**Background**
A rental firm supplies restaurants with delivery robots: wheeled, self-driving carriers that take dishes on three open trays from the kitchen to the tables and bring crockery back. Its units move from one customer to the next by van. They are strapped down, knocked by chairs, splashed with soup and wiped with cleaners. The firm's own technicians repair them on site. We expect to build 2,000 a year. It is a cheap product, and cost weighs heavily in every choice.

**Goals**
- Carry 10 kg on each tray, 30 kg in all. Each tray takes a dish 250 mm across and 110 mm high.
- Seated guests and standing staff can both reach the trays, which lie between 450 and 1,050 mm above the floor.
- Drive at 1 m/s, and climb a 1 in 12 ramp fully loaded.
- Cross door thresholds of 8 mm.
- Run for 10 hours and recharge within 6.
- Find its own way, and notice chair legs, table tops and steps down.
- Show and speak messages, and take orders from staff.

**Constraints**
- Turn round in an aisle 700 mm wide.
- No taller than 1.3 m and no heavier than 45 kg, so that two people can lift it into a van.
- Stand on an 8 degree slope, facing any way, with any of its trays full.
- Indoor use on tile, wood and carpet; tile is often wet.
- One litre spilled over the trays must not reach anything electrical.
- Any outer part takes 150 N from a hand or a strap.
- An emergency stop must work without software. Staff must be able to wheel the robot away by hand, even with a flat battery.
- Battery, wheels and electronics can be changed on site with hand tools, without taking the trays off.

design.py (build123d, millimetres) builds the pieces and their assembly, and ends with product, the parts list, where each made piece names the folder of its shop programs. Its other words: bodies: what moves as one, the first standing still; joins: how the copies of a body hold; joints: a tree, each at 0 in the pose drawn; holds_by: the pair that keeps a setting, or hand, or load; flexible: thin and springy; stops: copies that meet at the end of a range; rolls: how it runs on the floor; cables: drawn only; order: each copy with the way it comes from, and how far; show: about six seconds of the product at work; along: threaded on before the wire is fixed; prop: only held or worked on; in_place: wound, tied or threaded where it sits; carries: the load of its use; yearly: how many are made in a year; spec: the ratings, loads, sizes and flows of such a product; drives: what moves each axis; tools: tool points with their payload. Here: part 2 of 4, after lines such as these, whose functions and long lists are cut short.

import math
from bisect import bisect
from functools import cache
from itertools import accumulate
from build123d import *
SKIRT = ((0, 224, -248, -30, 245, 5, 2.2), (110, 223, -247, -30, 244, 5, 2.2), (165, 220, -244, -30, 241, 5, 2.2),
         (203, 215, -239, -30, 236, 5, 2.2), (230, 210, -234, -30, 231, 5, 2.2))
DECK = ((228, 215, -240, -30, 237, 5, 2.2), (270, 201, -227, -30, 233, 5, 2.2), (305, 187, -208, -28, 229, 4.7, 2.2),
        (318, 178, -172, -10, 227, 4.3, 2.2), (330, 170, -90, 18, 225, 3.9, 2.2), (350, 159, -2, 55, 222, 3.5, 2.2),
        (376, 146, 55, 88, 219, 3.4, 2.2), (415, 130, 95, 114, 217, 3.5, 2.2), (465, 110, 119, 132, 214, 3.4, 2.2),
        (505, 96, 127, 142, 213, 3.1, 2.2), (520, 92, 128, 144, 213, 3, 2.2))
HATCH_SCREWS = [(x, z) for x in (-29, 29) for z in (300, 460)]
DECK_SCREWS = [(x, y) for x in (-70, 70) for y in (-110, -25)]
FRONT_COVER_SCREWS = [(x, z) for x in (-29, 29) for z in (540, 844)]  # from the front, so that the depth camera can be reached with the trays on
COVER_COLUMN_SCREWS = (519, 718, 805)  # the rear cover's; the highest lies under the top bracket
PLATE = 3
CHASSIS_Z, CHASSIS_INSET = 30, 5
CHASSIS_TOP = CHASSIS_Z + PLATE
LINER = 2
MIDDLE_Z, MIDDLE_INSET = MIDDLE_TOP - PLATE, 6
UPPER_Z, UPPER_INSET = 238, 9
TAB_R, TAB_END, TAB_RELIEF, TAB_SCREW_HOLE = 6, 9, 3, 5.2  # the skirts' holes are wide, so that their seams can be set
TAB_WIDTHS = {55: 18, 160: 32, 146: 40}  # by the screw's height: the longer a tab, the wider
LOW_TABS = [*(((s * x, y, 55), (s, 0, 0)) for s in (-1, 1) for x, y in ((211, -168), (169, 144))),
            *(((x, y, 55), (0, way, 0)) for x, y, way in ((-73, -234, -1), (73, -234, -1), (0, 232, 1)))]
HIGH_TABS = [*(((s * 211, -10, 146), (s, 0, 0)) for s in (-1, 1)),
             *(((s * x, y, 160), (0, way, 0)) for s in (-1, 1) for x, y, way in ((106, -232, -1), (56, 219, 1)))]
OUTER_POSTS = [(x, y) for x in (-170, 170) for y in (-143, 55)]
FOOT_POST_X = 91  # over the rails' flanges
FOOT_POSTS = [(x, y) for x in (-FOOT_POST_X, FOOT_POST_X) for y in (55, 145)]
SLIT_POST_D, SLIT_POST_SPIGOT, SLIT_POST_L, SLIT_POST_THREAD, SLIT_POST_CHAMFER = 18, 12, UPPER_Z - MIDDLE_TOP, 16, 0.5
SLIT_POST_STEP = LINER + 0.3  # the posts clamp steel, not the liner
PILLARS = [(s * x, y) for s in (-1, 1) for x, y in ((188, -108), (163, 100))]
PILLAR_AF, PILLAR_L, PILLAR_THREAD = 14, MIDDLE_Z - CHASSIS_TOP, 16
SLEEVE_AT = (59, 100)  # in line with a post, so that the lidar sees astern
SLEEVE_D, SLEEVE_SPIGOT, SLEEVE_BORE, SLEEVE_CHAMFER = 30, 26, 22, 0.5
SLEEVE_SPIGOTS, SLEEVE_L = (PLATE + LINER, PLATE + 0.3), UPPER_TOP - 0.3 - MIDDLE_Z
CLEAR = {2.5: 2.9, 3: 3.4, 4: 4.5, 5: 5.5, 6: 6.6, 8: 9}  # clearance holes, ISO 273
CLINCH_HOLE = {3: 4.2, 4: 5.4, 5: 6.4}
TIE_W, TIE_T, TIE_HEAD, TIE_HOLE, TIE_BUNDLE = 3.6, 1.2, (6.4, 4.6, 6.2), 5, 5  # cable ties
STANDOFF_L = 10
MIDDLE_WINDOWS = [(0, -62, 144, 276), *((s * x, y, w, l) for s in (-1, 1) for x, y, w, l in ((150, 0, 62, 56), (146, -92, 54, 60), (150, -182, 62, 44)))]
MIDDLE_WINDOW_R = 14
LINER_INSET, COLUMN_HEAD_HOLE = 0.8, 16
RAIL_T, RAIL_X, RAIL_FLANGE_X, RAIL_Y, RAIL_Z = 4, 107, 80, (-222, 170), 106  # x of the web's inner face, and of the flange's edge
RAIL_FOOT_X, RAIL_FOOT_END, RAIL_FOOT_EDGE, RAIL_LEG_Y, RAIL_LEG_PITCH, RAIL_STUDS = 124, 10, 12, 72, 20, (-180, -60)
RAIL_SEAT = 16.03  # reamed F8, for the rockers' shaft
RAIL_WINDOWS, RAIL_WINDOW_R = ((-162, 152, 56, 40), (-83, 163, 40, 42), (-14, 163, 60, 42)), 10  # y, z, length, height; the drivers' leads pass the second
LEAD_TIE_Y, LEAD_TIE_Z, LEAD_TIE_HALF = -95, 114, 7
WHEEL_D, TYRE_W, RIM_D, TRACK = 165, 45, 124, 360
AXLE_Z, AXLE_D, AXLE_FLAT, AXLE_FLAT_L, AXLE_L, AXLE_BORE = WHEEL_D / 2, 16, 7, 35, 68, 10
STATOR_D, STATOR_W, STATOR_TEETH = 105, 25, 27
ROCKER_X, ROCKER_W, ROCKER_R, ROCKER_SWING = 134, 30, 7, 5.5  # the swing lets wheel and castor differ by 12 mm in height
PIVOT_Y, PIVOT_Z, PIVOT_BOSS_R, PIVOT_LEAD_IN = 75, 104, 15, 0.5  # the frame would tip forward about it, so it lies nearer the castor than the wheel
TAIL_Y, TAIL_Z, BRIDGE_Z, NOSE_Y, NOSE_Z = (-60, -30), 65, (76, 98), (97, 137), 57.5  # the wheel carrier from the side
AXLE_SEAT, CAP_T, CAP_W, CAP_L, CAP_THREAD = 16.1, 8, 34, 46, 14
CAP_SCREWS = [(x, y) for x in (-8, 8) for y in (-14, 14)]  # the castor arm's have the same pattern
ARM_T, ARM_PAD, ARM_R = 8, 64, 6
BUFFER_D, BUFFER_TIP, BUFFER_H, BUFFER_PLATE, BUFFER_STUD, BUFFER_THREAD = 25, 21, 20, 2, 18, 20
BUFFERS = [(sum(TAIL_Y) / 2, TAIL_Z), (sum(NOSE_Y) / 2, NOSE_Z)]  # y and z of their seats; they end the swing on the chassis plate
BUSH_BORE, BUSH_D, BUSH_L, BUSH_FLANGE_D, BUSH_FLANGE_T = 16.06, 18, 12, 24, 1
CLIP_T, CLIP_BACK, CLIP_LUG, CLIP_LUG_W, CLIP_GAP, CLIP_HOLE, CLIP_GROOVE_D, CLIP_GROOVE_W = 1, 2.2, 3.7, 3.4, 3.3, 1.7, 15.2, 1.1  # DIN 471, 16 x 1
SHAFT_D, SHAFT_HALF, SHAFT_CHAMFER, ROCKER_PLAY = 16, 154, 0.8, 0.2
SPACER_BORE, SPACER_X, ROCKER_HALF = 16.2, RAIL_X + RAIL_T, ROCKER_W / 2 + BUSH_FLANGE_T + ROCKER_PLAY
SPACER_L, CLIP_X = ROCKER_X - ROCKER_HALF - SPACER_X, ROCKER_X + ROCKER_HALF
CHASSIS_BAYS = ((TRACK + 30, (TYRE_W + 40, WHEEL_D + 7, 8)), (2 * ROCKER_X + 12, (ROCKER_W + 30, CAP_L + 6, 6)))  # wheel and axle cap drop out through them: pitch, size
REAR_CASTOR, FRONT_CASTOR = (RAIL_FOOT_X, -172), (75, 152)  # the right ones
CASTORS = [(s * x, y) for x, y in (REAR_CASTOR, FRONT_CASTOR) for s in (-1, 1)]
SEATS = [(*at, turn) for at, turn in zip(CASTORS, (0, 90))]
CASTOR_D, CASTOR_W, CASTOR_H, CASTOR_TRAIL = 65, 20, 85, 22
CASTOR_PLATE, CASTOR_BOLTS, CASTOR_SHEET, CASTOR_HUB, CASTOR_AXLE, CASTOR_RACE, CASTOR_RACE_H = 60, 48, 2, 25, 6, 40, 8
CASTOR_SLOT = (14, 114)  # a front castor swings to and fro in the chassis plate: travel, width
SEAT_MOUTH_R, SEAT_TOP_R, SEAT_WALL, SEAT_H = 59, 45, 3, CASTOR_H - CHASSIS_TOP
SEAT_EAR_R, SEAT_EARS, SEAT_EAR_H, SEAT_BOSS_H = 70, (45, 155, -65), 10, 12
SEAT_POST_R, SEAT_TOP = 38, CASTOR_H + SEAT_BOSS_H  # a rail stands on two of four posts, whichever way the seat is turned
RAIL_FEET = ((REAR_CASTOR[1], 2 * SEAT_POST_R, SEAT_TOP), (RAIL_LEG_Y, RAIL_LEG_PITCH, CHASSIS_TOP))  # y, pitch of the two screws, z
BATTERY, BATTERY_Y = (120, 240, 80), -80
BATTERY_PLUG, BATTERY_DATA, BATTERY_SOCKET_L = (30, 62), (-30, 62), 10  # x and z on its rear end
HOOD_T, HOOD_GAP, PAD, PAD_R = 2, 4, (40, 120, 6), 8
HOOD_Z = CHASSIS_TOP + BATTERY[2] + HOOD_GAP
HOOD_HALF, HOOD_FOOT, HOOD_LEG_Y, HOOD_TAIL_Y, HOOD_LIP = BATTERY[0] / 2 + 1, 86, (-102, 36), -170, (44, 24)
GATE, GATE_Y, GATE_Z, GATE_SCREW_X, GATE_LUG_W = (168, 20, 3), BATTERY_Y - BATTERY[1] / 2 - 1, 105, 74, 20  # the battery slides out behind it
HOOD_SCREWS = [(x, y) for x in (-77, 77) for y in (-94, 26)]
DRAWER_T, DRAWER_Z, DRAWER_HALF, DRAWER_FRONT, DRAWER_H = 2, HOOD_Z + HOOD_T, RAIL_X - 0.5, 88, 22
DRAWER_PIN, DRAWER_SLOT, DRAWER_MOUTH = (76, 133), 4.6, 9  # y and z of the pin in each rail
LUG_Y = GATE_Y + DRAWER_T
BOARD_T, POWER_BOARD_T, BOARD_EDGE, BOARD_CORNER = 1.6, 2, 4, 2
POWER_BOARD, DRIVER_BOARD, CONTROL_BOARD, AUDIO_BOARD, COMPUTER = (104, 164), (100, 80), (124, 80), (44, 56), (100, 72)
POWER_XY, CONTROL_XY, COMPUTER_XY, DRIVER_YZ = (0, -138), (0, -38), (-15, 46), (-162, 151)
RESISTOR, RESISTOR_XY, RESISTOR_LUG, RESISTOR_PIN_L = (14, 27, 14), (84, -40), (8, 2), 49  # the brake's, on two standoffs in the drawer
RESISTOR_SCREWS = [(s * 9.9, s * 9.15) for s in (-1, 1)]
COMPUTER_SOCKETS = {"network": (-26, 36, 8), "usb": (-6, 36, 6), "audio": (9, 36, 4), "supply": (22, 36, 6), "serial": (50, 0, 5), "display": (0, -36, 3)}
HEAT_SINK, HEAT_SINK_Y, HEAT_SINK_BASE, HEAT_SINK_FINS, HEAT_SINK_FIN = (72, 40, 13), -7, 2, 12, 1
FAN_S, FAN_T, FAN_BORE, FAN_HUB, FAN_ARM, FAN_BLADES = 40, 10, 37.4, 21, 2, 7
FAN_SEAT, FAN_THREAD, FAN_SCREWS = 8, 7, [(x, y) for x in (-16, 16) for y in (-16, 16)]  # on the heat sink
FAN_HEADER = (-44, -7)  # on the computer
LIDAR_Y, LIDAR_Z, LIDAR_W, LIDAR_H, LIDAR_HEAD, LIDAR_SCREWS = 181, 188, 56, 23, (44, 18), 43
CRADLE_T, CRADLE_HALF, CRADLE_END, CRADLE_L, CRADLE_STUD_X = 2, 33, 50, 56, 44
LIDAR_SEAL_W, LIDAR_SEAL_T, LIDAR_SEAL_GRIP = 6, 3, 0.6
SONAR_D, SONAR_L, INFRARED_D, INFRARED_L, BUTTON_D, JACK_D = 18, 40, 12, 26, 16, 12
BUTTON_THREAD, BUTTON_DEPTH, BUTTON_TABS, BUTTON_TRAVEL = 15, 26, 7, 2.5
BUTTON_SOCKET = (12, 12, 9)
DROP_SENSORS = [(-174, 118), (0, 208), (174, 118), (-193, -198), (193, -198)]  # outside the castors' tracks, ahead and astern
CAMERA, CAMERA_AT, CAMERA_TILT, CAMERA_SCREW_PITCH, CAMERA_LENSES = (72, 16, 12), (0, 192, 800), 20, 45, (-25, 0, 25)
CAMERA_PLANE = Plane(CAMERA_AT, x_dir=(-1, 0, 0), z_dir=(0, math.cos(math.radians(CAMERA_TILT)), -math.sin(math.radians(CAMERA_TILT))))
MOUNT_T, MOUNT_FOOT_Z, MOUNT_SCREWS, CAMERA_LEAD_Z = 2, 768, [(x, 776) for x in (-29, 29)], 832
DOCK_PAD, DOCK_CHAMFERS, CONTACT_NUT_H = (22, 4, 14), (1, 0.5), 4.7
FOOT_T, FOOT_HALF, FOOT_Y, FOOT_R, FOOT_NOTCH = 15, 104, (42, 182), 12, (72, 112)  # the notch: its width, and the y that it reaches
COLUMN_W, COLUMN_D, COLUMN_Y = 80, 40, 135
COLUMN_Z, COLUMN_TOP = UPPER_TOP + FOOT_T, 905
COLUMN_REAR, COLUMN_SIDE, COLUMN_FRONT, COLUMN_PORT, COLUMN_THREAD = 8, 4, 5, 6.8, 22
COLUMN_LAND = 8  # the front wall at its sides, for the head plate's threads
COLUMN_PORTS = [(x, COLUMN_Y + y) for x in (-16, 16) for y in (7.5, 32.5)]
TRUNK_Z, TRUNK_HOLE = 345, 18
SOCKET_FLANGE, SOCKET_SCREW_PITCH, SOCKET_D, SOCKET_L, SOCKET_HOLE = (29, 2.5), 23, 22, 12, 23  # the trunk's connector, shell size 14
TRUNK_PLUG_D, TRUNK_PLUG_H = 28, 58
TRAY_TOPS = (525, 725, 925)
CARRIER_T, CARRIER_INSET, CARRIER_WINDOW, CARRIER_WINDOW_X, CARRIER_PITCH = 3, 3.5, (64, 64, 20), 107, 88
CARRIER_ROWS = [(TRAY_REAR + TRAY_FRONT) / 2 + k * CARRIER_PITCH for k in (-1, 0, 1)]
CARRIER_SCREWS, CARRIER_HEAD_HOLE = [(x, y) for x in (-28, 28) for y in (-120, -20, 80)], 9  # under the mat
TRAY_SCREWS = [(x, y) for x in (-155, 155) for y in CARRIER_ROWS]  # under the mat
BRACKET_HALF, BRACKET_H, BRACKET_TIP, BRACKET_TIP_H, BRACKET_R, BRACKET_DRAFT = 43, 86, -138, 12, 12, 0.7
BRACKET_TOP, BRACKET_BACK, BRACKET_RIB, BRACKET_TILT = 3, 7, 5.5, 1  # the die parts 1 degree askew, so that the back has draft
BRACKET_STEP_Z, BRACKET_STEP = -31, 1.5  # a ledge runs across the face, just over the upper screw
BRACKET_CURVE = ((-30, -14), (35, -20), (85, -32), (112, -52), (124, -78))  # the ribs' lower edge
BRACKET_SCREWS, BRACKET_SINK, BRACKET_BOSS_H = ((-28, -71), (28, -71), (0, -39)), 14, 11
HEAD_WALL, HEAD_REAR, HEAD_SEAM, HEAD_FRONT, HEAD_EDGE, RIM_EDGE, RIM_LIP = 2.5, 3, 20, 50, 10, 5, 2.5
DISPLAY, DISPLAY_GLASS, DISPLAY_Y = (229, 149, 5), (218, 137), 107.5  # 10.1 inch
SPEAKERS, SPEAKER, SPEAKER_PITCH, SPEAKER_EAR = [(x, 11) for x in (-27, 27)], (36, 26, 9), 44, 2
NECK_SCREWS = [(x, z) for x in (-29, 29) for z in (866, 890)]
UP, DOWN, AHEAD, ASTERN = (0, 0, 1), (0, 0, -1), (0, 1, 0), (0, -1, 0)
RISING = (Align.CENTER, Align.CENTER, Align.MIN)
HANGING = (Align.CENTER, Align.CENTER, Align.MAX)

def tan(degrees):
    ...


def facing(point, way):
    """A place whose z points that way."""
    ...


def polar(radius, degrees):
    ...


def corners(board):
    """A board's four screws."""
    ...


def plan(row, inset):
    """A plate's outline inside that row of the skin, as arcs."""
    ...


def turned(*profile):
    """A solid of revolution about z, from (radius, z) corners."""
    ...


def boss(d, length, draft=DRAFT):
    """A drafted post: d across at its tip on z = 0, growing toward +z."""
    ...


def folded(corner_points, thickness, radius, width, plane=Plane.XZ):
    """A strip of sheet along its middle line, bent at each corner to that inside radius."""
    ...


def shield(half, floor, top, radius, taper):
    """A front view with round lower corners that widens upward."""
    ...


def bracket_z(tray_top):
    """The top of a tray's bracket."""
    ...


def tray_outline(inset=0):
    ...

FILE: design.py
def make_tray_carrier():
    with BuildPart() as carrier:
        with BuildSketch():
            add(tray_outline(CARRIER_INSET))
            with Locations(*[(s * CARRIER_WINDOW_X, y) for s in (-1, 1) for y in CARRIER_ROWS]):
                RectangleRounded(*CARRIER_WINDOW, mode=Mode.SUBTRACT)
            for d, places in ((CLEAR[4], CARRIER_SCREWS), (CLINCH_HOLE[3], TRAY_SCREWS)):
                with Locations(*places):
                    Circle(d / 2, mode=Mode.SUBTRACT)
        extrude(amount=CARRIER_T)
    return carrier.part


def bracket_casting():
    """An upturned channel whose two ribs sweep down to the back plate. Its top is z = 0."""
    with BuildPart() as hollow:
        with BuildSketch(Plane.XZ.offset(-COLUMN_Y)) as channel:
            with Locations((0, -BRACKET_TOP)):
                Trapezoid(2 * (BRACKET_HALF - BRACKET_RIB) + 2 * BRACKET_H * tan(1.1), BRACKET_H, 90 - 1.1, align=(Align.CENTER, Align.MAX))
            fillet(channel.vertices().group_by(Axis.Y)[-1], 1.5)
        extrude(amount=COLUMN_Y - BRACKET_TIP + 5)
        split(bisect_by=Plane((0, COLUMN_Y - BRACKET_BACK, 0), z_dir=(0, -1, -tan(2))))
        split(bisect_by=Plane((0, BRACKET_TIP + 4.5, 0), z_dir=(0, 1, -tan(4))))
        with BuildSketch(Plane.YZ):  # the ledge
            Polygon((COLUMN_Y, BRACKET_STEP_Z), (COLUMN_Y, 0), *[(bracket_face(z) - BRACKET_STEP, z) for z in (0, BRACKET_STEP_Z)], align=None)
        extrude(amount=BRACKET_HALF, both=True, mode=Mode.SUBTRACT)
        with Locations(*[(x, y, -BRACKET_BOSS_H) for x, y in CARRIER_SCREWS]):
            add(boss(9, BRACKET_BOSS_H, 3), mode=Mode.SUBTRACT)
    with BuildPart() as bracket:
        with BuildSketch(Plane.YZ):
            with BuildLine():
                Polyline(BRACKET_CURVE[-1], (BRACKET_CURVE[-1][0] + 2, -BRACKET_H - 1), (COLUMN_Y, -BRACKET_H - 1),
                         (COLUMN_Y, 0), (BRACKET_TIP, 0), (BRACKET_TIP + 1, -BRACKET_TIP_H))
                Spline((BRACKET_TIP + 1, -BRACKET_TIP_H), *BRACKET_CURVE)
            make_face()
        extrude(amount=BRACKET_HALF + 1, both=True)
        with BuildSketch(Plane.XZ.offset(-COLUMN_Y - 1)):
            add(shield(BRACKET_HALF, -BRACKET_H, 0, BRACKET_R, BRACKET_DRAFT))
        extrude(amount=300, mode=Mode.INTERSECT)
        add(hollow.part, mode=Mode.SUBTRACT)
    return bracket.part


def bracket_face(z):
    """The y of the back plate's open face at that depth."""
    return COLUMN_Y - BRACKET_BACK - z * tan(2)


def make_tray_bracket():
    with BuildPart() as bracket:
        add(bracket_casting())
        with Locations(*[facing((x, bracket_face(z), z), ASTERN) for x, z in BRACKET_SCREWS]):
            add(turned((0, -8), (CLEAR[6] / 2, -8), (CLEAR[6] / 2, (CLEAR[6] - BRACKET_SINK) / 2), (BRACKET_SINK / 2 + 1, 1), (0, 1)), mode=Mode.SUBTRACT)
        with Locations(*CARRIER_SCREWS):
            Hole(2)  # M4
    return bracket.part


def make_dish(d, height):
    foot, rim, wall = d / 4, d / 2, 3
    with BuildPart() as dish:
        with BuildSketch(Plane.XZ):
            with BuildLine():
                Polyline((foot - 12, 7), (0, 7), (0, 3), (foot - 4, 3), (foot - 3, 0), (foot, 0), (foot, 4))
                Spline((foot, 4), (0.34 * d, 0.58 * height), (rim, height - wall))
                ThreePointArc((rim, height - wall), (rim + 1, height - 1), (rim - 1, height))
                Spline((rim - 1, height), (0.34 * d - 2, 0.58 * height + wall), (foot - 12, 7))
            make_face()
        revolve(axis=Axis.Z)
    return dish.part


# ---------------------------------------------------------------- Frame

def plate_with_tabs(sketch, z, tabs):
    """A 3 mm plate on that height, with a tab for a clinch nut bent toward each skirt screw."""
    with BuildPart() as plate:
        with BuildSketch(Plane.XY.offset(z)):
            add(sketch)
        extrude(amount=PLATE)
        for at, out in tabs:
            side = Plane((at[0], at[1], z + PLATE / 2), x_dir=out)
            rise, width, root = at[2] - side.origin.Z, TAB_WIDTHS[at[2]], -PLATE - TAB_R - TAB_RELIEF
            with Locations(side.location * Pos(root, 0, 0)):
                Box(40, width + 2 * TAB_RELIEF, PLATE, align=(Align.MIN, Align.CENTER, Align.CENTER), mode=Mode.SUBTRACT)
            add(side * folded([(root, 0), (-PLATE / 2, 0), (-PLATE / 2, rise + math.copysign(TAB_END, rise))], PLATE, TAB_R, width))
            with Locations(facing(at, out)):
                Cylinder(CLINCH_HOLE[4] / 2, PLATE, align=HANGING, mode=Mode.SUBTRACT)
    return plate.part


def seat_screws():
    return [(x + dx, y + dy) for x, y, turn in SEATS for dx, dy in (polar(SEAT_EAR_R, turn + a) for a in SEAT_EARS)]


def foot_screws(foot, sides=(-1, 1)):
    """The screws of that foot of the rails."""
    y, pitch, _ = foot
    return [(s * RAIL_FOOT_X, y + k * pitch / 2) for s in sides for k in (-1, 1)]


def rail_studs():
    return [(s * FOOT_POST_X, y) for s in (-1, 1) for y in RAIL_STUDS]


def make_chassis_plate():
    with BuildSketch() as outline:
        add(plan(SKIRT[0], CHASSIS_INSET))
        with Locations(*CASTORS[:2]):
            Circle(SEAT_MOUTH_R - 1, mode=Mode.SUBTRACT)
        with Locations(*CASTORS[2:]):
            SlotCenterToCenter(*CASTOR_SLOT, rotation=90, mode=Mode.SUBTRACT)
        for pitch, bay in CHASSIS_BAYS:
            with GridLocations(pitch, 0, 2, 1):
                RectangleRounded(*bay, mode=Mode.SUBTRACT)
        for d, places in ((CLEAR[5], seat_screws() + foot_screws(RAIL_FEET[1])), (CLEAR[6], PILLARS),
                          (CLEAR[4] + 0.5, HOOD_SCREWS), (INFRARED_D + 0.3, DROP_SENSORS)):
            with Locations(*places):
                Circle(d / 2, mode=Mode.SUBTRACT)
    return plate_with_tabs(outline.sketch, CHASSIS_Z, LOW_TABS)


def cradle_studs():
    return [(s * CRADLE_STUD_X, LIDAR_Y) for s in (-1, 1)]


def make_middle_plate():
    with BuildSketch() as outline:
        add(plan(SKIRT[3], MIDDLE_INSET))
        for x, y, *size in MIDDLE_WINDOWS:
            with Locations((x, y)):
                RectangleRounded(*size, MIDDLE_WINDOW_R, mode=Mode.SUBTRACT)
        with Locations((0, LIDAR_Y)):
            RectangleRounded(LIDAR_W + 3, LIDAR_W + 3, 7, mode=Mode.SUBTRACT)
        for d, places in ((CLEAR[6], OUTER_POSTS + FOOT_POSTS), (6, PILLARS + rail_studs()), (4, cradle_studs()), (SLEEVE_SPIGOT + 0.4, [SLEEVE_AT])):
            with Locations(*places):
                Circle(d / 2, mode=Mode.SUBTRACT)
    return plate_with_tabs(outline.sketch, MIDDLE_Z, HIGH_TABS)


def rail_holes():
    """The drilled holes of the right rail: mouth, way out, diameter."""
    outer, studs = RAIL_X + RAIL_T, [at for at in FOOT_POSTS + rail_studs() if at[0] > 0]
    return [*(((x, y, MIDDLE_Z), UP, CLEAR[6]) for x, y in studs), *(((x, y, foot[2]), DOWN, CLINCH_HOLE[5]) for foot in RAIL_FEET for x, y in foot_screws(foot, [1])),
            ((outer, PIVOT_Y, PIVOT_Z), (1, 0, 0), RAIL_SEAT),
            *(((outer, DRIVER_YZ[0] + y, DRIVER_YZ[1] + z), (1, 0, 0), CLINCH_HOLE[3]) for y, z in corners(DRIVER_BOARD)), ((outer, *DRAWER_PIN), (1, 0, 0), CLINCH_HOLE[3])]


@cache
def make_right_rail():
    web, flange = RAIL_X + RAIL_T / 2, MIDDLE_Z - RAIL_T / 2
    with BuildPart() as rail:
        with Locations((0, sum(RAIL_Y) / 2, 0)):
            add(folded([(web, RAIL_Z), (web, flange), (RAIL_FLANGE_X, flange)], RAIL_T, RAIL_T, RAIL_Y[1] - RAIL_Y[0]))
        for y, pitch, z in RAIL_FEET:
            with Locations((0, y, 0)):
                add(folded([(web, RAIL_Z), (web, z + RAIL_T / 2), (RAIL_FOOT_X + RAIL_FOOT_END, z + RAIL_T / 2)], RAIL_T, RAIL_T, pitch + 2 * RAIL_FOOT_EDGE))
        with BuildSketch(Plane.YZ.offset(RAIL_X)):
            for y, z, *size in RAIL_WINDOWS:
                with Locations((y, z)):
                    RectangleRounded(*size, RAIL_WINDOW_R)
            with Locations((LEAD_TIE_Y, LEAD_TIE_Z)):
                with GridLocations(2 * LEAD_TIE_HALF, 0, 2, 1):
                    Circle(TIE_HOLE / 2)
        extrude(amount=RAIL_T, mode=Mode.SUBTRACT)
        for at, out, d in rail_holes():
            with Locations(facing(at, out)):
                Cylinder(d / 2, RAIL_T, align=HANGING, mode=Mode.SUBTRACT)
    return rail.part


def make_left_rail():
    with BuildPart() as rail:
        add(make_right_rail())
        mirror(about=Plane.YZ, mode=Mode.REPLACE)
    return rail.part


def make_slit_liner():
    with BuildPart() as liner:
        with BuildSketch():
            add(plan(SKIRT[3], LINER_INSET))
            with Locations(*OUTER_POSTS, *FOOT_POSTS):
                Circle(SLIT_POST_SPIGOT / 2 + 0.5, mode=Mode.SUBTRACT)
            with Locations(SLEEVE_AT):
                Circle(SLEEVE_SPIGOT / 2 + 0.5, mode=Mode.SUBTRACT)
            with Locations((0, LIDAR_Y)):
                RectangleRounded(LIDAR_W + 2, LIDAR_W + 2, 7, mode=Mode.SUBTRACT)
        extrude(amount=LINER)
    return liner.part


def make_upper_plate():
    with BuildPart() as plate:
        with BuildSketch():
            add(plan(DECK[0], UPPER_INSET))
            for d, places in ((CLEAR[6], OUTER_POSTS + FOOT_POSTS), (CLINCH_HOLE[4], DECK_SCREWS),
                              (COLUMN_HEAD_HOLE, COLUMN_PORTS), (SLEEVE_SPIGOT + 0.4, [SLEEVE_AT])):
                with Locations(*places):
                    Circle(d / 2, mode=Mode.SUBTRACT)
        extrude(amount=PLATE)
    return plate.part


def make_slit_post():
    with BuildPart() as post:
        Cylinder(SLIT_POST_SPIGOT / 2, SLIT_POST_STEP, align=RISING)
        with Locations((0, 0, SLIT_POST_STEP)):
            Cylinder(SLIT_POST_D / 2, SLIT_POST_L - SLIT_POST_STEP, align=RISING)
        chamfer([post.edges().filter_by(GeomType.CIRCLE).sort_by(Axis.Z)[k] for k in (0, -1)], SLIT_POST_CHAMFER)
        Hole(2.5)
        with Locations(facing((0, 0, 0), DOWN), (0, 0, SLIT_POST_L)):
            Cylinder(3, SLIT_POST_THREAD, align=HANGING, mode=Mode.SUBTRACT)  # M6
    return post.part


def make_pillar():
    with BuildPart() as pillar:
        with BuildSketch():
            RegularPolygon(PILLAR_AF / 2, 6, major_radius=False)
        extrude(amount=PILLAR_L)
        with Locations(facing((0, 0, 0), DOWN), (0, 0, PILLAR_L)):
            add(tapped(6, 1, PILLAR_THREAD), mode=Mode.SUBTRACT)
    return pillar.part


def tapped(d, pitch, depth):
    """A blind tapped hole down from z = 0, drilled four pitches deeper, with the drill's point."""
    core, drilled = (d - pitch) / 2, depth + 4 * pitch
    return turned((0, 0), (d / 2, 0), (d / 2, -depth), (core, -depth), (core, -drilled), (0, -drilled - core * tan(31)))


def make_cable_sleeve():
    with BuildPart() as sleeve:
        Cylinder(SLEEVE_SPIGOT / 2, SLEEVE_L, align=RISING)
        chamfer(sleeve.edges().filter_by(GeomType.CIRCLE), SLEEVE_CHAMFER)
        with Locations((0, 0, SLEEVE_SPIGOTS[0])):
            Cylinder(SLEEVE_D / 2, SLEEVE_L - sum(SLEEVE_SPIGOTS), align=RISING)
        Hole(SLEEVE_BORE / 2)
    return sleeve.part


def socket_screws():
    return [(SLEEVE_AT[0] + sx * SOCKET_SCREW_PITCH / 2, SLEEVE_AT[1] + sy * SOCKET_SCREW_PITCH / 2) for sx in (-1, 1) for sy in (-1, 1)]


def make_column_foot():
    with BuildPart() as foot:
        with BuildSketch() as outline:
            with Locations((0, FOOT_Y[0])):
                Rectangle(2 * FOOT_HALF, FOOT_Y[1] - FOOT_Y[0], align=(Align.CENTER, Align.MIN))
                Rectangle(FOOT_NOTCH[0], FOOT_NOTCH[1] - FOOT_Y[0], align=(Align.CENTER, Align.MIN), mode=Mode.SUBTRACT)
            fillet(outline.vertices(), FOOT_R)
        extrude(amount=FOOT_T)
        for d, places in ((CLEAR[6], FOOT_POSTS), (CLEAR[8], COLUMN_PORTS), (SOCKET_HOLE, [SLEEVE_AT]), (3, socket_screws())):  # the last are M3
            with Locations(*places):
                Hole(d / 2)
    return foot.part


def column_section():
    """A box section with a thick rear wall for the brackets' threads, and four screw ports."""
    with BuildSketch() as hollow:
        with Locations((0, COLUMN_Y + COLUMN_REAR)):
            Rectangle(COLUMN_W - 2 * COLUMN_SIDE, COLUMN_D - COLUMN_REAR - COLUMN_FRONT, align=(Align.CENTER, Align.MIN))
        with Locations(*COLUMN_PORTS):
            Circle(7, mode=Mode.SUBTRACT)
        with Locations(*[(x, COLUMN_Y + COLUMN_D - COLUMN_LAND) for x, _ in NECK_SCREWS[::2]]):
            Rectangle(20, COLUMN_LAND, align=(Align.CENTER, Align.MIN), mode=Mode.SUBTRACT)
        fillet(hollow.vertices(), 2)
    with BuildSketch() as section:
        with Locations((0, COLUMN_Y + COLUMN_D / 2)):
            RectangleRounded(COLUMN_W, COLUMN_D, 2)
        add(hollow.sketch, mode=Mode.SUBTRACT)
        with Locations(*COLUMN_PORTS):
            Circle(COLUMN_PORT / 2, mode=Mode.SUBTRACT)
    return section.sketch


def column_taps():
    """Tapped holes through the column's walls: mouth, way out, thread, wall."""
    rear = [((x, COLUMN_Y, bracket_z(top) + z), 6) for top in TRAY_TOPS for x, z in BRACKET_SCREWS] + [((0, COLUMN_Y, z), 4) for z in COVER_COLUMN_SCREWS]
    front = [((x, COLUMN_Y + COLUMN_D, z), d) for d, places in ((5, NECK_SCREWS), (4, MOUNT_SCREWS + HATCH_SCREWS + FRONT_COVER_SCREWS)) for x, z in places]
    return [(at, ASTERN, d, COLUMN_REAR) for at, d in rear] + [(at, AHEAD, d, COLUMN_LAND) for at, d in front]


def column_ways():
    """Where the trunk and the camera's lead enter the column: mouth, way out."""
    return [((0, COLUMN_Y, TRUNK_Z), ASTERN), ((0, COLUMN_Y + COLUMN_D, CAMERA_LEAD_Z), AHEAD)]


def make_column():
    with BuildPart() as column:
        with BuildSketch(Plane.XY.offset(COLUMN_Z)):
            add(column_section())
        extrude(amount=COLUMN_TOP - COLUMN_Z)
        with Locations(*[(x, y, COLUMN_Z) for x, y in COLUMN_PORTS]):
            Cylinder(4, COLUMN_THREAD, align=RISING, mode=Mode.SUBTRACT)  # M8
        for at, out, d, wall in [*column_taps(), *((*way, TRUNK_HOLE, COLUMN_REAR) for way in column_ways())]:
            with Locations(facing(at, out)):
                Cylinder(d / 2, wall + 2, align=HANGING, mode=Mode.SUBTRACT)
    return column.part


def camera_screws():
    """Their places on the back of the camera's mount."""
    return [CAMERA_PLANE.location * facing((s * CAMERA_SCREW_PITCH / 2, 0, -CAMERA[2] - MOUNT_T), DOWN) for s in (-1, 1)]


def make_camera_mount():
    foot = COLUMN_Y + COLUMN_D + MOUNT_T / 2
    top = CAMERA_PLANE.from_local_coords((0, CAMERA[1] / 2, -CAMERA[2] - MOUNT_T / 2))
    radius = 1.5 * MOUNT_T  # to the middle of the sheet
    bend_z = top.Z - (top.Y - foot) / tan(CAMERA_TILT) - radius * tan(CAMERA_TILT / 2)
    with BuildPart() as mount:
        with BuildSketch(Plane.XY.offset(bend_z)) as strip:
            with Locations((0, foot)):
                Rectangle(CAMERA[0], MOUNT_T)
        extrude(amount=MOUNT_FOOT_Z - bend_z)
        revolve(strip.sketch, axis=Axis((0, foot + radius, bend_z), (-1, 0, 0)), revolution_arc=CAMERA_TILT)
        end = mount.faces().filter_by(GeomType.PLANE).sort_by(Axis.Z)[-1]
        extrude(end, amount=(top - end.center()).length)
        with Locations(*[facing((x, foot, z), AHEAD) for x, z in MOUNT_SCREWS]):
            Cylinder(CLEAR[4] / 2, MOUNT_T, mode=Mode.SUBTRACT)
        with Locations(*camera_screws()):
            Cylinder(CLEAR[3] / 2, MOUNT_T, align=HANGING, mode=Mode.SUBTRACT)
    return mount.part


def base_boards():
    """The places of the boards in the drawer and on the rails, and their sizes. The fuses lie at the rear."""
    top, side = DRAWER_Z + STANDOFF_L, RAIL_X + STANDOFF_L
    return {"power": (Location((*POWER_XY, top), (0, 0, -90)), POWER_BOARD), "control": (Pos(*CONTROL_XY, top), CONTROL_BOARD), "computer": (Pos(*COMPUTER_XY, top), COMPUTER),
            **{name: (Plane((s * side, *DRIVER_YZ), x_dir=(0, s, 0), z_dir=(s, 0, 0)).location, DRIVER_BOARD) for name, s in (("left", -1), ("right", 1))}}


def resistor_screws():
    return [Pos(*RESISTOR_XY, DRAWER_Z + STANDOFF_L) * Pos(at) for at in RESISTOR_SCREWS]


def hood_nuts():
    """The clinch nuts on the hood's feet and lugs."""
    return [*(Pos(x, y, CHASSIS_TOP + HOOD_T) for x, y in HOOD_SCREWS), *(facing((s * GATE_SCREW_X, LUG_Y + HOOD_T, GATE_Z), AHEAD) for s in (-1, 1))]


def make_battery_hood():
    top, leg, foot = HOOD_Z + HOOD_T / 2, HOOD_HALF + HOOD_T / 2, CHASSIS_TOP + HOOD_T / 2
    front, lug, rear = BATTERY_Y + BATTERY[1] / 2 + 1 + HOOD_T / 2, LUG_Y + HOOD_T / 2, LUG_Y + 3 * HOOD_T
    with BuildPart() as hood:
        with Locations((0, sum(HOOD_LEG_Y) / 2, 0)):
            add(folded([(-HOOD_FOOT, foot), (-leg, foot), (-leg, top), (leg, top), (leg, foot), (HOOD_FOOT, foot)], HOOD_T, HOOD_T, HOOD_LEG_Y[1] - HOOD_LEG_Y[0]))
        add(folded([(0, top), (front, top), (front, top - HOOD_LIP[1])], HOOD_T, HOOD_T, HOOD_LIP[0], Plane.YZ))  # lip over the battery's front end
        with GridLocations(2 * GATE_SCREW_X, 0, 2, 1):  # lugs for the drawer and the gate
            add(folded([(rear, top), (lug, top), (lug, GATE_Z - GATE[1] / 2)], HOOD_T, HOOD_T, GATE_LUG_W, Plane.YZ))
        with BuildSketch(Plane.XY.offset(HOOD_Z)):  # the tail that carries them
            with Locations((0, rear)):
                Rectangle(2 * GATE_SCREW_X + GATE_LUG_W, HOOD_TAIL_Y - rear, align=(Align.CENTER, Align.MIN))
                Rectangle(2 * HOOD_HALF - 4 * HOOD_T, HOOD_LEG_Y[0] - rear, align=(Align.CENTER, Align.MIN))
        extrude(amount=HOOD_T)
        with Locations(*hood_nuts()):
            Cylinder(CLINCH_HOLE[4] / 2, HOOD_T, align=HANGING, mode=Mode.SUBTRACT)
    return hood.part


def make_board_drawer():
    floor, side, ear, rear = DRAWER_Z + DRAWER_T / 2, DRAWER_HALF - DRAWER_T / 2, GATE_Y + DRAWER_T / 2, GATE_Y + 3 * DRAWER_T
    with BuildPart() as drawer:
        with Locations((0, (rear + DRAWER_FRONT) / 2, 0)):
            add(folded([(-side, DRAWER_Z + DRAWER_H), (-side, floor), (side, floor), (side, DRAWER_Z + DRAWER_H)], DRAWER_T, DRAWER_T, DRAWER_FRONT - rear))
        with GridLocations(2 * GATE_SCREW_X, 0, 2, 1):  # ears, clamped between the gate and the hood's lugs
            add(folded([(rear, floor), (ear, floor), (ear, GATE_Z - GATE[1] / 2)], DRAWER_T, DRAWER_T, GATE_LUG_W, Plane.YZ))
        with Locations(*[facing((s * GATE_SCREW_X, ear, GATE_Z), AHEAD) for s in (-1, 1)]):
            Cylinder(CLEAR[4] / 2, DRAWER_T, mode=Mode.SUBTRACT)
        with BuildSketch(Plane.YZ):  # open slots, which take the rails' pins
            with Locations((DRAWER_FRONT, DRAWER_PIN[1])):
                SlotCenterToCenter(2 * (DRAWER_FRONT - DRAWER_PIN[0] + 1), DRAWER_SLOT)
                RegularPolygon(DRAWER_MOUTH / 2, 4)
        extrude(amount=DRAWER_HALF, both=True, mode=Mode.SUBTRACT)
        with Locations(*[place * Pos(at) for place, size in list(base_boards().values())[:3] for at in corners(size)], *resistor_screws()):
            Cylinder(CLINCH_HOLE[3] / 2, STANDOFF_L, align=HANGING, mode=Mode.SUBTRACT)
    return drawer.part


def make_battery_gate():
    with BuildPart() as gate:
        with BuildSketch():
            RectangleRounded(*GATE[:2], 4)
            with GridLocations(2 * GATE_SCREW_X, 0, 2, 1):
                Circle(CLEAR[4] / 2, mode=Mode.SUBTRACT)
        extrude(amount=GATE[2])
    return gate.part


def make_battery_pad():
    with BuildPart() as pad:
        with BuildSketch():
            RectangleRounded(PAD[0], PAD[1], PAD_R)
        extrude(amount=PAD[2])
    return pad.part

def make_lidar_cradle():
    floor, top, leg = -CRADLE_T / 2, MIDDLE_Z - LIDAR_Z - CRADLE_T / 2, CRADLE_HALF + CRADLE_T / 2
    with BuildPart() as cradle:
        add(folded([(-CRADLE_END, top), (-leg, top), (-leg, floor), (leg, floor), (leg, top), (CRADLE_END, top)], CRADLE_T, CRADLE_T, CRADLE_L))
        with GridLocations(LIDAR_SCREWS, LIDAR_SCREWS, 2, 2):
            Hole(CLEAR[2.5] / 2)
        with GridLocations(2 * CRADLE_STUD_X, 0, 2, 1):
            Cylinder(CLEAR[4] / 2, 40, mode=Mode.SUBTRACT)
    return cradle.part


def make_lidar_seal():
    """A collar that grips the lidar and closes the liner's opening."""
    with BuildPart() as seal:
        with BuildSketch():
            RectangleRounded(LIDAR_W + 2 * LIDAR_SEAL_W, LIDAR_W + 2 * LIDAR_SEAL_W, 6 + LIDAR_SEAL_W)
            RectangleRounded(LIDAR_W - 2 * LIDAR_SEAL_GRIP, LIDAR_W - 2 * LIDAR_SEAL_GRIP, 6 - LIDAR_SEAL_GRIP, mode=Mode.SUBTRACT)
        extrude(amount=LIDAR_SEAL_T)
    return seal.part


def make_dock_contact():
    d, head, stud = DOCK_PAD
    with BuildPart() as contact:
        Cylinder(d / 2, head, align=HANGING)
        Cylinder(2.5, stud, align=RISING)  # M5
        for k, size in zip((0, -1), DOCK_CHAMFERS):
            chamfer(contact.edges().sort_by(Axis.Z)[k], size)
    return contact.part


# ---------------------------------------------------------------- Rockers and castor seats

def carrier_profile():
    """The wheel carrier from the side: a tail, a bridge with the axle's open seat, the pivot's boss, and a nose for the castor arm."""
    (low, high), front, top = BRIDGE_Z, PIVOT_Y + PIVOT_BOSS_R, PIVOT_Z + PIVOT_BOSS_R
    shoulder = PIVOT_Y - PIVOT_BOSS_R
    hollows = [(TAIL_Y[1], low), (-TAIL_Y[1], low), (front, CASTOR_H), (shoulder - (top - high), high)]
    with BuildSketch() as side:
        Polygon((TAIL_Y[0], TAIL_Z), (TAIL_Y[1], TAIL_Z), *hollows[:2], (NOSE_Y[0], NOSE_Z), (NOSE_Y[1], NOSE_Z), (NOSE_Y[1], CASTOR_H), hollows[2],
                (front, top), (shoulder, top), hollows[3], (TAIL_Y[0], high), align=None)
        fillet(side.vertices().group_by(Axis.Y)[-1], PIVOT_BOSS_R)
        fillet([side.vertices().sort_by_distance(at)[0] for at in hollows], ROCKER_R)
        with Locations((0, AXLE_Z - AXLE_SEAT / 2)):
            SlotCenterToCenter(AXLE_SEAT, AXLE_SEAT, rotation=90, mode=Mode.SUBTRACT)
    return side.sketch


def arm_screws(x=0):
    """The castor arm's screws, on a nose at that x."""
    return [(x + dx, sum(NOSE_Y) / 2 + dy) for dx, dy in CAP_SCREWS]


def carrier_taps():
    """The wheel carrier's M6 holes: mouth, way out, depth of thread."""
    return [*(((x, y, BRIDGE_Z[0]), DOWN, CAP_THREAD) for x, y in CAP_SCREWS), *(((x, y, CASTOR_H), UP, CAP_THREAD) for x, y in arm_screws()),
            *(((0, y, z), DOWN, BUFFER_THREAD) for y, z in BUFFERS)]


def bush_seats():
    """The mouths of the pivot's bore."""
    return [facing((s * ROCKER_W / 2, PIVOT_Y, PIVOT_Z), (s, 0, 0)) for s in (-1, 1)]


def make_wheel_carrier():
    with BuildPart() as carrier:
        with BuildSketch(Plane.YZ):
            add(carrier_profile())
            with Locations((PIVOT_Y, PIVOT_Z)):
                Circle(BUSH_D / 2, mode=Mode.SUBTRACT)  # H7
        extrude(amount=ROCKER_W / 2, both=True)
        with Locations(*bush_seats()):
            Cone(BUSH_D / 2, BUSH_D / 2 + PIVOT_LEAD_IN, PIVOT_LEAD_IN, align=HANGING, mode=Mode.SUBTRACT)
        for at, out, depth in carrier_taps():
            add(facing(at, out) * tapped(6, 1, depth), mode=Mode.SUBTRACT)
    return carrier.part


def arm_taps():
    return [(FRONT_CASTOR[0] + x, FRONT_CASTOR[1] + y) for x, y in castor_bolts()]


def make_castor_arm():
    """It reaches inward from the carrier's nose, and the front castor hangs under it. The left one is turned over."""
    (x, y), pad, inner, outer = FRONT_CASTOR, ARM_PAD / 2, ROCKER_X - ROCKER_W / 2, ROCKER_X + ROCKER_W / 2
    with BuildPart() as arm:
        with BuildSketch() as outline:
            Polygon((inner, NOSE_Y[0]), (outer, NOSE_Y[0]), (outer, NOSE_Y[1]), (x + pad, y + pad), (x - pad, y + pad), (x - pad, y - pad), align=None)
            fillet(outline.vertices(), ARM_R)
            for d, places in ((CLEAR[6], arm_screws(ROCKER_X)), (6, arm_taps())):  # the last are M6
                with Locations(*places):
                    Circle(d / 2, mode=Mode.SUBTRACT)
        extrude(amount=ARM_T / 2, both=True)
    return arm.part


def make_axle_cap():
    """It lies in the axle's flat, whose ends key the axle lengthwise."""
    with BuildPart() as cap:
        with BuildSketch():
            RectangleRounded(CAP_W, CAP_L, 5)
            with Locations(*CAP_SCREWS):
                Circle(CLEAR[6] / 2, mode=Mode.SUBTRACT)
        extrude(amount=CAP_T)
    return cap.part


def make_rocker_shaft():
    with BuildPart() as shaft:
        Cylinder(SHAFT_D / 2, 2 * SHAFT_HALF)  # h6 as sold
        chamfer(shaft.edges().filter_by(GeomType.CIRCLE), SHAFT_CHAMFER)
        with Locations(*[(0, 0, s * (CLIP_X + CLIP_GROOVE_W / 2)) for s in (-1, 1)]):  # grooves for DIN 471 circlips
            Cylinder(SHAFT_D, CLIP_GROOVE_W, mode=Mode.SUBTRACT)
            Cylinder(CLIP_GROOVE_D / 2, CLIP_GROOVE_W)
    return shaft.part


def make_rocker_spacer():
    with BuildPart() as spacer:
        Cylinder(BUSH_FLANGE_D / 2, SPACER_L, align=RISING)
        Hole(SPACER_BORE / 2)
    return spacer.part


def tube(d, bore, length):
    with BuildPart() as part:
        Cylinder(d / 2, length, align=RISING)
        Hole(bore / 2)
    return part.part


def castor_bolts():
    return [(sx * CASTOR_BOLTS / 2, sy * CASTOR_BOLTS / 2) for sx in (-1, 1) for sy in (-1, 1)]


def seat_posts():
    return [polar(SEAT_POST_R, 90 * k) for k in range(4)]


def seat_casting():
    """An upturned pot with three ears; the castor hangs under its roof."""
    with BuildPart() as seat:
        add(turned((SEAT_MOUTH_R, 0), (SEAT_MOUTH_R + SEAT_WALL, 0), (SEAT_TOP_R + SEAT_WALL - 0.8, SEAT_H + SEAT_WALL),
                   (0, SEAT_H + SEAT_WALL), (0, SEAT_H), (SEAT_TOP_R, SEAT_H)))
        fillet(seat.edges().filter_by(GeomType.CIRCLE).group_by(Axis.Z)[-1], SEAT_WALL + 1.5)
        fillet(seat.edges().filter_by(GeomType.CIRCLE).filter_by_position(Axis.Z, SEAT_H - 0.01, SEAT_H + 0.01), 1.5)
        with Locations(*[(x, y, SEAT_H + 1) for x, y in castor_bolts() + seat_posts()]):
            Cone(6.3, 5.8, SEAT_BOSS_H - 1, align=RISING)
        with Locations(*[(x, y, SEAT_H) for x, y in seat_posts()]):
            add(boss(CLEAR[5], SEAT_BOSS_H, 2), mode=Mode.SUBTRACT)
        for angle in SEAT_EARS:
            with BuildSketch():
                with Locations(Rot(0, 0, angle) * Pos(SEAT_EAR_R - 1.5, 0)):
                    SlotOverall(18, 16)
            extrude(amount=SEAT_WALL + 1, taper=3)
            with Locations(polar(SEAT_EAR_R, angle)):
                Cone(5.5, 5, SEAT_EAR_H, align=RISING)
        with Locations(*[(x, y, SEAT_H + 2) for x, y in castor_bolts()]):  # cored leads for the drill
            Cone(1.7, 2.2, SEAT_BOSS_H - 2, align=RISING, mode=Mode.SUBTRACT)
        with Locations(*[(*polar(SEAT_EAR_R, angle), 2) for angle in SEAT_EARS]):
            Cone(1.35, 1.8, SEAT_EAR_H - 2, align=RISING, mode=Mode.SUBTRACT)
    return seat.part


def make_castor_seat():
    with BuildPart() as seat:
        add(seat_casting())
        with Locations(*castor_bolts()):
            Cylinder(3, 200, mode=Mode.SUBTRACT)  # M6
        with Locations(*[polar(SEAT_EAR_R, angle) for angle in SEAT_EARS]):
            Cylinder(2.5, 2 * SEAT_EAR_H, mode=Mode.SUBTRACT)  # M5
    return seat.part


# ---------------------------------------------------------------- Circuit boards

def bare_board(size, thickness=BOARD_T):
    with BuildPart() as board:
        with BuildSketch():
            RectangleRounded(*size, BOARD_CORNER)
            with Locations(*corners(size)):
                Circle(1.6, mode=Mode.SUBTRACT)
        extrude(amount=thickness)
    return board.part


def make_power_board():
    return bare_board(POWER_BOARD, POWER_BOARD_T)  # stiff enough for fuses and plugs to be pushed in


def make_driver_board():
    return bare_board(DRIVER_BOARD)


def make_control_board():
    return bare_board(CONTROL_BOARD)


def make_audio_board():
    return bare_board(AUDIO_BOARD)


# ---------------------------------------------------------------- Bought units

def make_hub_stator():
    """The wheel's middle is z = 0, and the hollow axle with its flat points to -z."""
    with BuildPart() as stator:
        add(turned((AXLE_BORE / 2, -AXLE_L), (AXLE_D / 2 - 0.5, -AXLE_L), (AXLE_D / 2, 0.5 - AXLE_L), (AXLE_D / 2, -28), (8.5, -28),
                   (8.5, -13), (11, -13), (11, -2), (34, -2), (34, -STATOR_W / 2), (40, -STATOR_W / 2), (40, STATOR_W / 2),
                   (34, STATOR_W / 2), (34, 2), (11, 2), (11, 9), (8.5, 9), (8.5, 18), (0, 18), (0, -8), (AXLE_BORE / 2, -8)))
        with BuildSketch():
            with PolarLocations((39 + STATOR_D / 2 - 0.1) / 2, STATOR_TEETH):
                Rectangle(STATOR_D / 2 - 0.1 - 39, 5)
        extrude(amount=STATOR_W / 2, both=True)
        with Locations((0, -AXLE_FLAT, ROCKER_X - TRACK / 2)):
            Box(AXLE_D, AXLE_D, AXLE_FLAT_L, align=(Align.CENTER, Align.MAX, Align.CENTER), mode=Mode.SUBTRACT)
    return stator.part


def make_hub_winding():
    with BuildPart() as winding:
        add(turned((40.5, -15), (41.5, -16), (49, -16), (50, -15), (50, 15), (49, 16), (41.5, 16), (40.5, 15)))
        with PolarLocations(45, STATOR_TEETH):
            Box(14, 5, STATOR_W, mode=Mode.SUBTRACT)
    return winding.part


def make_hub_encoder():
    with BuildPart() as encoder:
        add(Pos(0, 0, -3.6) * tube(62, 38, 1.6))
        with PolarLocations(25, 3, angular_range=90):  # Hall sensors and read head
            with Locations((0, 0, -3.6)):
                Box(5, 5, 2, align=HANGING)
    return encoder.part


def make_hub_magnets():
    return tube(112, STATOR_D + 1, STATOR_W)


def make_hub_shell():
    r = RIM_D / 2
    with BuildPart() as shell:
        add(turned((0, 23), (30, 23), (54, 21), (r + 2, 21), (r + 2, 19.5), (r, 19.5), (r, -19.5), (r + 2, -19.5), (r + 2, -21),
                   (26, -21), (23, -26), (8.7, -26), (8.7, -24), (15, -24), (15, -23), (17.5, -23), (17.5, -13), (21, -13), (21, -18),
                   (56, -18), (56, 18), (21, 18), (21, 9), (17.5, 9), (17.5, 19), (15, 19), (15, 20), (0, 20)))
        with Locations((0, 0, -21)):  # the cover's screws
            with PolarLocations(58, 6):
                Cylinder(3, 1.5, align=HANGING)
    return shell.part


def make_tyre():
    r, half = WHEEL_D / 2, TYRE_W / 2
    with BuildPart() as tyre:
        add(turned((RIM_D / 2, -19.5), (RIM_D / 2 + 2, -19.5), (RIM_D / 2 + 4, -half), (r, -half), (r, half),
                   (RIM_D / 2 + 4, half), (RIM_D / 2 + 2, 19.5), (RIM_D / 2, 19.5)))
        fillet(tyre.edges().filter_by(GeomType.CIRCLE).group_by(SortBy.RADIUS)[-1], 8)
        with Locations((0, 0, -7.5), (0, 0, 5)):  # tread
            add(tube(WHEEL_D + 2, WHEEL_D - 4, 2.5), mode=Mode.SUBTRACT)
        with Locations((0, 0, -17), (0, 0, 17)):
            with PolarLocations(r, 20, 9):
                Box(5, 3, 16, mode=Mode.SUBTRACT)
    return tyre.part


def make_bearing_inner():
    with BuildPart() as race:
        add(tube(22.8, 17, 10))
        with Locations((0, 0, 5)):
            with PolarLocations(13, 10):
                Cylinder(1.8, 4.5)  # the balls in their cage
    return race.part


def make_bearing_outer():
    return tube(35, 29.8, 10)


def make_castor_plate():
    floor = 2 * CASTOR_SHEET + CASTOR_RACE_H
    with BuildPart() as plate:
        with BuildSketch():
            RectangleRounded(CASTOR_PLATE, CASTOR_PLATE, 5)
            with Locations(*castor_bolts()):
                Circle(3.1, mode=Mode.SUBTRACT)
        extrude(amount=-CASTOR_SHEET)
        with Locations((0, 0, -CASTOR_SHEET)):  # upper ball race, and the king pin riveted under the fork
            Cone(0.46 * CASTOR_RACE, 0.36 * CASTOR_RACE, 0.45 * CASTOR_RACE_H, align=HANGING)
        Cylinder(4, floor + 0.4, align=HANGING)
        with Locations((0, 0, -floor - 0.2)):
            Cone(3.6, 5.8, 1.8, align=HANGING)
    return plate.part


def make_castor_fork():
    top, axle = -CASTOR_SHEET - CASTOR_RACE_H, CASTOR_D / 2 - CASTOR_H
    with BuildPart() as fork:
        with BuildSketch(Plane.XZ):  # a crown and two legs
            with Locations((0, top - CASTOR_H)):
                RectangleRounded(CASTOR_HUB + 2 * CASTOR_SHEET, 2 * CASTOR_H, 5)
                RectangleRounded(CASTOR_HUB, 2 * CASTOR_H - 2 * CASTOR_SHEET, 3, mode=Mode.SUBTRACT)
        extrude(amount=CASTOR_D, both=True)
        with BuildSketch(Plane.YZ) as side:
            Polygon((CASTOR_RACE / 2, top), (-CASTOR_RACE / 2, top), (-CASTOR_TRAIL - 9, axle - 8),
                    (-CASTOR_TRAIL + 5, axle - 8), (CASTOR_RACE / 2, top - CASTOR_RACE_H), align=None)
            fillet(side.vertices().group_by(Axis.Y)[0], 6)
        extrude(amount=CASTOR_D, both=True, mode=Mode.INTERSECT)
        with Locations((0, 0, top)):  # lower ball race
            Cone(CASTOR_RACE / 2, 0.46 * CASTOR_RACE, CASTOR_RACE_H / 2, align=RISING)
            Cylinder(4.1, 3 * CASTOR_RACE_H, mode=Mode.SUBTRACT)
        with Locations(facing((0, -CASTOR_TRAIL, axle), (1, 0, 0))):
            Cylinder(CASTOR_AXLE / 2, CASTOR_HUB + 2 * CASTOR_SHEET + 8)
        for s in (-1, 1):  # the axle bolt's head and nut
            with BuildSketch(Plane((s * (CASTOR_HUB / 2 + CASTOR_SHEET), -CASTOR_TRAIL, axle), z_dir=(s, 0, 0))):
                RegularPolygon(4.8, 6, major_radius=False)
            extrude(amount=3.9)
    return fork.part


def make_castor_wheel():
    with BuildPart() as wheel:
        Cylinder(CASTOR_D / 2, CASTOR_W)
        fillet(wheel.edges().filter_by(GeomType.CIRCLE), 4)
        with Locations((0, 0, -CASTOR_W / 2), (0, 0, CASTOR_W / 2)):
            Cylinder(0.34 * CASTOR_D, 6, mode=Mode.SUBTRACT)
        Cylinder(8, CASTOR_HUB - 0.4)
        Cylinder(CASTOR_AXLE / 2 + 0.1, 2 * CASTOR_HUB, mode=Mode.SUBTRACT)
    return wheel.part


def make_battery():
    with BuildPart() as pack:
        Box(*BATTERY, align=RISING)
        fillet(pack.edges(), 4)
        with Locations((BATTERY_PLUG[0], -BATTERY[1] / 2, BATTERY_PLUG[1] - CHASSIS_TOP)):  # XT60 socket
            Box(16, 2 * BATTERY_SOCKET_L, 8)
        with Locations((BATTERY_DATA[0], -BATTERY[1] / 2, BATTERY_DATA[1] - CHASSIS_TOP)):  # the gauge's CAN socket
            Box(8, 2 * BATTERY_SOCKET_L, 6)
    return pack.part


def lidar_screws():
    return [(sx * LIDAR_SCREWS / 2, sy * LIDAR_SCREWS / 2) for sx in (-1, 1) for sy in (-1, 1)]


def make_lidar_base():
    with BuildPart() as base:
        with BuildSketch():
            RectangleRounded(LIDAR_W, LIDAR_W, 6)
        extrude(amount=LIDAR_H)
        Cylinder(5, LIDAR_H + 10, align=RISING)  # spindle
        with Locations(*lidar_screws()):
            Cylinder(1.25, 7, align=RISING, mode=Mode.SUBTRACT)
        with Locations((0, -LIDAR_W / 2, 5)):  # socket
            Box(12, 2, 5, mode=Mode.SUBTRACT)
    return base.part


def make_lidar_head():
    with BuildPart() as head:
        Cylinder(LIDAR_HEAD[0] / 2, LIDAR_HEAD[1], align=RISING)
        fillet(head.edges().sort_by(Axis.Z)[-1], 3)
        Cylinder(5.05, 10, align=RISING, mode=Mode.SUBTRACT)
        with Locations(*[facing((x, LIDAR_HEAD[0] / 2, 8.5), AHEAD) for x in (-6, 6)]):  # sender and receiver
            Cylinder(4, 10, mode=Mode.SUBTRACT)
    return head.part


def make_computer():
    with BuildPart() as board:
        add(bare_board(COMPUTER))
        for (x, y, _), size in zip(COMPUTER_SOCKETS.values(), ((16, 20, 13), (14, 16, 8), (10, 5, 6), (10, 14, 9), (8, 14, 6), (30, 5, 3))):
            with Locations((x - math.copysign(size[0] / 2, x) * (y == 0), y - math.copysign(size[1] / 2, y) * (y != 0), BOARD_T)):
                Box(*size, align=RISING)
        with Locations((*FAN_HEADER, BOARD_T)):
            Box(4, 6, 4, align=RISING)
    return board.part


def make_computer_sink():
    """The fan lies sunk in its middle, and blows out between the fins at both ends."""
    pitch = (HEAT_SINK[1] - HEAT_SINK_FIN) / (HEAT_SINK_FINS - 1)
    with BuildPart() as sink:
        Box(*HEAT_SINK, align=RISING)
        with Locations((0, 0, HEAT_SINK_BASE)):
            with GridLocations(0, pitch, 1, HEAT_SINK_FINS - 1):
                Box(HEAT_SINK[0], pitch - HEAT_SINK_FIN, HEAT_SINK[2], align=RISING, mode=Mode.SUBTRACT)
        with Locations(*FAN_SCREWS):
            Cylinder(3.2, FAN_SEAT, align=RISING)
        with Locations((0, 0, FAN_SEAT)):
            Box(FAN_S + 0.4, FAN_S, FAN_T, align=RISING, mode=Mode.SUBTRACT)
            with Locations(*FAN_SCREWS):
                Cylinder(1.5, FAN_THREAD, align=HANGING, mode=Mode.SUBTRACT)  # M3
    return sink.part


def make_fan_frame():
    with BuildPart() as frame:
        with BuildSketch():
            RectangleRounded(FAN_S, FAN_S, 3)
            Circle(FAN_BORE / 2, mode=Mode.SUBTRACT)
            with Locations(*FAN_SCREWS):
                Circle(CLEAR[3] / 2, mode=Mode.SUBTRACT)
        extrude(amount=FAN_T)
        with BuildSketch():  # the motor's base on three struts
            Circle(FAN_HUB / 2)
            with PolarLocations((FAN_HUB + FAN_BORE) / 4, 3):
                Rectangle((FAN_BORE - FAN_HUB) / 2 + 2, 3)
        extrude(amount=FAN_ARM)
        Cylinder(1.5, FAN_T - 2, align=RISING)  # spindle
    return frame.part


def make_fan_rotor():
    low, high = FAN_ARM + 0.4, FAN_T - 0.5
    with BuildPart() as rotor:
        with Locations((0, 0, (low + high) / 2)):
            Cylinder(FAN_HUB / 2, high - low)
            with PolarLocations((FAN_HUB + FAN_BORE) / 4 - 1.2, FAN_BLADES):
                Box((FAN_BORE - FAN_HUB) / 2 + 0.4, 9, 0.8, rotation=(40, 0, 0))
        Cylinder(1.55, FAN_T - 1.8, align=RISING, mode=Mode.SUBTRACT)
    return rotor.part


def make_camera():
    """Its face is z = 0: two infrared cameras, and a projector between them."""
    with BuildPart() as camera:
        with BuildSketch():
            RectangleRounded(*CAMERA[:2], 3)
        extrude(amount=-CAMERA[2])
        with Locations(*[(x, 0, 0) for x in CAMERA_LENSES]):
            Cylinder(3.5, 0.5, align=HANGING, mode=Mode.SUBTRACT)
        with Locations((0, 0, -CAMERA[2])):
            with GridLocations(CAMERA_SCREW_PITCH, 0, 2, 1):
                Cylinder(1.5, 6, align=RISING, mode=Mode.SUBTRACT)  # M3
    return camera.part


def make_trunk_socket():
    side, thickness = SOCKET_FLANGE
    with BuildPart() as socket_shell:
        with BuildSketch():
            RectangleRounded(side, side, 3)
            with GridLocations(SOCKET_SCREW_PITCH, SOCKET_SCREW_PITCH, 2, 2):
                Circle(1.6, mode=Mode.SUBTRACT)
        extrude(amount=thickness)
        with Locations((0, 0, -SOCKET_L)):
            Cylinder(SOCKET_D / 2, 2 * SOCKET_L + thickness, align=RISING)
    return socket_shell.part


def make_trunk_plug():
    """Bayonet ring, shell and gland, as it stands on its socket's z = 0."""
    ring_r, shell_r, face = TRUNK_PLUG_D / 2, SOCKET_D / 2, SOCKET_FLANGE[1] + SOCKET_L
    return turned((shell_r + 0.05, 5), (ring_r, 5), (ring_r, 22), (shell_r, 24), (shell_r, TRUNK_PLUG_H - 12), (9, TRUNK_PLUG_H - 10), (9, TRUNK_PLUG_H),
                  (0, TRUNK_PLUG_H), (0, face), (shell_r + 0.05, face))


def make_display():
    with BuildPart() as display:
        with BuildSketch():
            RectangleRounded(DISPLAY[0], DISPLAY[1], 6)
        extrude(amount=-DISPLAY[2])
        with BuildSketch():  # touch glass, flush with the head's face
            RectangleRounded(*DISPLAY_GLASS, 3)
        extrude(amount=HEAD_WALL)
    return display.part


def make_speaker():
    """A driver in its own closed box, which sounds toward +z; the two ears are flush with its back."""
    with BuildPart() as speaker:
        with BuildSketch():
            RectangleRounded(*SPEAKER[:2], 3)
        extrude(amount=-SPEAKER[2])
        with BuildSketch(Plane.XY.offset(-SPEAKER[2])):
            SlotCenterToCenter(SPEAKER_PITCH, 7)
            with GridLocations(SPEAKER_PITCH, 0, 2, 1):
                Circle(1.6, mode=Mode.SUBTRACT)
        extrude(amount=SPEAKER_EAR)
        with BuildSketch():  # the diaphragm lies behind its gasket
            SlotOverall(SPEAKER[0] - 6, SPEAKER[1] - 6)
        extrude(amount=-1.5, mode=Mode.SUBTRACT)
    return speaker.part


def make_barrel(d, length):
    """A sensor or socket in a threaded barrel, with its collar on z = 0."""
    with BuildPart() as barrel:
        Cylinder(d / 2 + 2, 2, align=RISING)
        chamfer(barrel.edges().sort_by(Axis.Z)[-1], 0.8)
        Cylinder(d / 2, length, align=HANGING)
        with Locations((0, 0, 2)):
            Cylinder(d / 2 - 2, 0.6, align=HANGING, mode=Mode.SUBTRACT)
    return barrel.part


def make_charge_jack():
    with BuildPart() as jack:
        add(make_barrel(JACK_D, 16))
        with Locations((0, 0, -8)):
            add(tube(5.7, 2.5, 11), mode=Mode.SUBTRACT)
    return jack.part


def button_tabs(grip=0):
    with BuildPart() as tabs:
        with Locations((0, 0, -BUTTON_DEPTH)):
            with GridLocations(5, 5, 2, 2):
                Box(0.5 - grip, 2.8 - grip, BUTTON_TABS, align=HANGING)
    return tabs.part


def make_button_socket():
    """It is pushed onto a switch's tabs."""
    with BuildPart() as housing:
        with Locations((0, 0, -BUTTON_DEPTH)):
            Box(*BUTTON_SOCKET, align=HANGING)
        fillet(housing.edges().filter_by(Axis.Z), 2)
        add(button_tabs(grip=0.06), mode=Mode.SUBTRACT)
    return housing.part


def make_button_body():
    with BuildPart() as barrel:
        Cylinder(BUTTON_D / 2 + 1, 2, align=RISING)
        chamfer(barrel.edges().sort_by(Axis.Z)[-1], 0.8)
        Cylinder(BUTTON_D / 2, BUTTON_THREAD, align=HANGING)
        Cylinder(BUTTON_D / 2 - 1, BUTTON_DEPTH, align=HANGING)
        add(button_tabs())
        with Locations((0, 0, -2 - BUTTON_TRAVEL)):
            Cylinder(6.1, 10, align=RISING, mode=Mode.SUBTRACT)
    return barrel.part


def make_button(height):
    with BuildPart() as button:
        with Locations((0, 0, -2)):
            Cylinder(6, height + 2, align=RISING)
        fillet(button.edges().sort_by(Axis.Z)[-1], height / 4)
    return button.part


def make_antenna():
    with BuildPart() as antenna:
        Box(36, 10, 1, align=HANGING)
    return antenna.part


def make_microphone():
    with BuildPart() as capsule:
        Cylinder(3, 2.7, align=HANGING)
    return capsule.part


def make_pivot_bush():
    """Its flange seats on z = 0."""
    with BuildPart() as bush:
        Cylinder(BUSH_D / 2, BUSH_L - BUSH_FLANGE_T, align=HANGING)
        chamfer(bush.edges().sort_by(Axis.Z)[0], PIVOT_LEAD_IN)
        Cylinder(BUSH_FLANGE_D / 2, BUSH_FLANGE_T, align=RISING)
        Hole(BUSH_BORE / 2)
    return bush.part


def make_buffer_stud():
    with BuildPart() as stud:
        add(make_stud(6, BUFFER_STUD))
        Cylinder(BUFFER_D / 2 - 1, BUFFER_PLATE, align=HANGING)
    return stud.part


def make_buffer():
    """Rubber, bonded to the plate of its stud."""
    with BuildPart() as rubber:
        Cone(BUFFER_TIP / 2, BUFFER_D / 2, BUFFER_H, align=HANGING)
        fillet(rubber.edges().group_by(Axis.Z)[0], 1.5)
        Cylinder(BUFFER_D / 2 - 1, BUFFER_PLATE, align=HANGING, mode=Mode.SUBTRACT)
    return rubber.part
